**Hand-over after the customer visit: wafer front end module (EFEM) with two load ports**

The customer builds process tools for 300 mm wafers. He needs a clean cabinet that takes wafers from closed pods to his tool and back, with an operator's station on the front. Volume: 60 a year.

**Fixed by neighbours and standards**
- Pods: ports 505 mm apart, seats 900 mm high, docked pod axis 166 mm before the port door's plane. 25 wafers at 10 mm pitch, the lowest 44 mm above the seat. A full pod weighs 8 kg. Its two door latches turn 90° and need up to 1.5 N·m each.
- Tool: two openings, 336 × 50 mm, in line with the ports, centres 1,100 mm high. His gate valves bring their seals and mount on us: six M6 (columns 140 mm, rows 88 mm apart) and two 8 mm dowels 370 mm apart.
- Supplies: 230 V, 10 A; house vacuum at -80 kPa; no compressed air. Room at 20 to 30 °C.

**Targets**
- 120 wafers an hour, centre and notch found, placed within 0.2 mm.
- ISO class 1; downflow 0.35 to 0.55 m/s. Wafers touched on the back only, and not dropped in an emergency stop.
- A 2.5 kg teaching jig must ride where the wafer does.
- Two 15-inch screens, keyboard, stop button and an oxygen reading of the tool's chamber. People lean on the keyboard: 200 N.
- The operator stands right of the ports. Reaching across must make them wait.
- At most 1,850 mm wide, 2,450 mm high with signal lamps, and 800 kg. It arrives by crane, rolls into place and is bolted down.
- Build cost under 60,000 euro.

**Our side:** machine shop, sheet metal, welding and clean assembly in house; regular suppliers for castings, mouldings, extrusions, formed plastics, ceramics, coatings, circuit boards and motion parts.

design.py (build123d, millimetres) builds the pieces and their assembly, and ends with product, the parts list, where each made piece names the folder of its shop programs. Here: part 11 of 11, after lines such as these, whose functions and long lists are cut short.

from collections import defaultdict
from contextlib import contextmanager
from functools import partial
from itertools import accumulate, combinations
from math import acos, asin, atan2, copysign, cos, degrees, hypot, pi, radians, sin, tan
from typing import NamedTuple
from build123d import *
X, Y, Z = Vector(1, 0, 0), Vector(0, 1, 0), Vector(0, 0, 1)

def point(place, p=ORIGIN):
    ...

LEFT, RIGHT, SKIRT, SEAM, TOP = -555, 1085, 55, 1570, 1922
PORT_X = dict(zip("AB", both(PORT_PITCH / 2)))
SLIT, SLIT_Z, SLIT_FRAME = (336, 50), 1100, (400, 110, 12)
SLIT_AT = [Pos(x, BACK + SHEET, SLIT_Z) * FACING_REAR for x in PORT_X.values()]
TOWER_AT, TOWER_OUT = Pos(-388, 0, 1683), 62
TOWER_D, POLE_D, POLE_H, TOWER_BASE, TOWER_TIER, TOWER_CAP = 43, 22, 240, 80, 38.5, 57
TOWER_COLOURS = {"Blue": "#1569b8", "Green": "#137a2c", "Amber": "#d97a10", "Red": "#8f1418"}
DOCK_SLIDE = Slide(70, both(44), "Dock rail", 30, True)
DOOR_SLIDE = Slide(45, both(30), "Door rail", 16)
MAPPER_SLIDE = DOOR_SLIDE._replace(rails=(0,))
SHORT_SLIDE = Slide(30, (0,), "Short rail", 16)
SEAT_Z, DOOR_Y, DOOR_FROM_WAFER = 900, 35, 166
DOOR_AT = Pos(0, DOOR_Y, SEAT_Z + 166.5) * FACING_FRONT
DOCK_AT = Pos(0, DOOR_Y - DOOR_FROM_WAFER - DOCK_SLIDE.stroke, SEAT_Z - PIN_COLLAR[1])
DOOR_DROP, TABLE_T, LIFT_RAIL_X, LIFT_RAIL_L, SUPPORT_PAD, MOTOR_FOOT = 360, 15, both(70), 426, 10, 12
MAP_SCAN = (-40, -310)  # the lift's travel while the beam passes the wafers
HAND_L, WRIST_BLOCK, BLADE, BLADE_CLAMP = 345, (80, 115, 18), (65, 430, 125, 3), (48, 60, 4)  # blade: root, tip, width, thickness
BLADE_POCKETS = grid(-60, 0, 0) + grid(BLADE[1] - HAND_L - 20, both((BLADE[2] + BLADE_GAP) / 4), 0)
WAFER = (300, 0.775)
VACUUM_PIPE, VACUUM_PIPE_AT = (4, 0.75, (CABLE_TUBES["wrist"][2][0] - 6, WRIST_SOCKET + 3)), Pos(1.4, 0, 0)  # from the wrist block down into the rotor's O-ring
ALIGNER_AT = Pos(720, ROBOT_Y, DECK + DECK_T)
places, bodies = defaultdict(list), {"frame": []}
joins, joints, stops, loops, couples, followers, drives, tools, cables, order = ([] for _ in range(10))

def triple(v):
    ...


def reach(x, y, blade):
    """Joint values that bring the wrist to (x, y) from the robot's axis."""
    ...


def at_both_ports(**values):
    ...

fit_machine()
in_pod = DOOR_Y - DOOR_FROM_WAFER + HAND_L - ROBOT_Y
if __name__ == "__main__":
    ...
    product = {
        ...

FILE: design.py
        # Mains 230 V 10 A: gland, 3 x 2.5 mm2, isolator, breaker 1. From there breaker 2 feeds the four servo drives (2.8 A each at most) through two poles of two contactors in series,
        #   breaker 3 the 24 V supply and the analyser (3 x 0.75), and breaker 4 the filter fan (0.7 A, 3 x 1). All terminals are finger-safe.
        # 24 V 20 A from the rail supply, through the circuit protector's eight channels, 18.5 A at most: all steppers (7.5 A, through the third pole of both contactors, to terminals 0 and 4
        #   for the ports and to the aligner's drives), each port's logic (1 A, terminals 1 and 5), computer with both monitors (4.2 A; one sleeve each for power, video and touch),
        #   control rail with valves and door lock (1.6 A), motion controller (1.3 A), servo logic and brake (1.7 A), bay fan (0.2 A).
        # Robot: the lift, shoulder, elbow and wrist servos and the lift's brake on the servo drives, each with its encoder in a 7 mm hybrid cable to the plug, and in the arm in one of 5 mm;
        #   the base fan goes with the lift, and the wafer sensor with the wrist, to an input of that drive. The arm's three cables and its vacuum tube cross the lift
        #   in a drag chain, and each joint through a slip ring with a rotary union.
        # Load port: 10 mm power and 8 mm signal cable to its board, which carries the controller and six stepper drivers. It runs the dock, hook, key, door, mapper and lift steppers,
        #   the lift's brake, the fan and the lamp board's nine LEDs, and reads the seating pads, the presence, ledge and door sensors, the mapping and protrusion beams, the absolute
        #   encoder of each motor (place and fault line; the ends of each stroke are taught), the tag reader and the access button. All that rides on the lift is reached by four 4.8 mm cables of 6 x 0.14 mm2
        #   and a vacuum tube in the drag chain.
        # Aligner: three steppers (1.5 A) and the slides' encoders on the stepper drive (7 mm); its controller steps them, lights the edge lamp, and feeds, clocks and reads the line sensor (5 V, 5 mm).
        # Safety relay, two channels: stop button and reset (5 mm door loop), both bay door switches, the service door's switch (5 mm, by terminal 8) and the docked process tool's loop (4 mm).
        #   It drops both contactors, whose mirror contacts it reads, and takes the torque off the servo drives, which brake dynamically; the lifts' brakes fall in, and vacuum and logic stay on.
        #   Its delayed contact frees the service door's lock 2 s later.
        # Logic controller: selector (door loop), tower (6 mm), ioniser (4 mm), four vacuum valves with their switches (5 mm), light grid (4 mm), and by terminals 3 and 7 the ports' release
        #   and their door-open signals, without which the robot enters no pod. A broken light grid takes back the release: the ports wait, and the robot works on.
        # The pressure controller sets the filter fan's speed (0 to 10 V, 4 mm).
        # Data: host socket to computer; computer to each port (RS-232, terminals 2 and 6), to the aligner's controller and to the motion controller, and from there to the servo drives
        #   and the logic controller (4 and 5 mm).
        # Earth, 2.5 mm2: mains to the earth bar, which is bolted to the frame; from there to the earth terminals, and on to the mounting plate's stud, bay back, right panel
        #   and wrist strap jack; a strap from the frame to each door.
        "cables": cables,
        "show": [
            {"move": at_both_ports(hook=90, dock=DOCK_SLIDE.stroke) | reach(90, 0, 0) | {"robot lift": -26, "aligner spin": 360}, "seconds": 1},
            {"move": at_both_ports(keys=SHORT_SLIDE.stroke) | reach(ALIGNER_AT.position.X - HAND_L, 0, 0) | {"aligner x": 8, "aligner y": -4}, "seconds": 0.6},
            {"move": at_both_ports(door=DOOR_SLIDE.stroke) | {"aligner x": 0, "aligner y": 0}, "seconds": 0.4},
            {"move": at_both_ports(lift=MAP_SCAN[0]) | reach(230, 0, 0), "seconds": 0.3},
            {"move": at_both_ports(mapper=-MAPPER_SLIDE.stroke) | reach(90, 0, 0), "seconds": 0.4},
            {"move": at_both_ports(lift=MAP_SCAN[1]) | reach(100, 205, -45), "seconds": 1.1},
            {"move": at_both_ports(mapper=0), "seconds": 0.3},
            {"move": at_both_ports(lift=-DOOR_DROP) | reach(PORT_X["B"], 205, -90) | {"robot lift": 55}, "seconds": 0.6},
            *({"move": reach(PORT_X["B"], y, -90), "seconds": 0.3, "steady": True} for y in (90, -20, -130, in_pod)),
            {"move": {"robot lift": 48}, "seconds": 0.3},
        ],
        "spec": {
            "size": [RIGHT - LEFT, None, TOWER_AT.position.Z + POLE_H + TOWER_BASE + len(TOWER_COLOURS) * TOWER_TIER + TOWER_CAP],
            "grams": 600000,
            "flows": [{"of": "air", "bar": 0.8, "in": triple(point(places["Blade"][0], BLADE_POCKETS[1] + Z * 2)), "out": triple(point(places["Vacuum pipe"][0], Z * (VACUUM_PIPE[2][0] + 1))), "bore": 0.8}],
            "wafer": WAFER[0], "volts": 230, "watts": 2000, "range_c": [20, 30],
            "mates": [
                *([f"Dock plate-{k}", "load port", [x, DOCK_AT.position.Y, SEAT_Z], [0, 0, 1]] for k, x in enumerate(PORT_X.values(), 1)),
                *([f"Port door-{k}", "port door", [x, DOOR_Y, DOOR_AT.position.Z], [0, -1, 0]] for k, x in enumerate(PORT_X.values(), 1)),
                *([f"Slit frame-{k}", "slit 300", triple(point(at, Z * SLIT_FRAME[2])), [0, 1, 0]] for k, at in enumerate(SLIT_AT, 1)),
                ["Wafer-1", "wafer 300"],
            ],
        },
    }
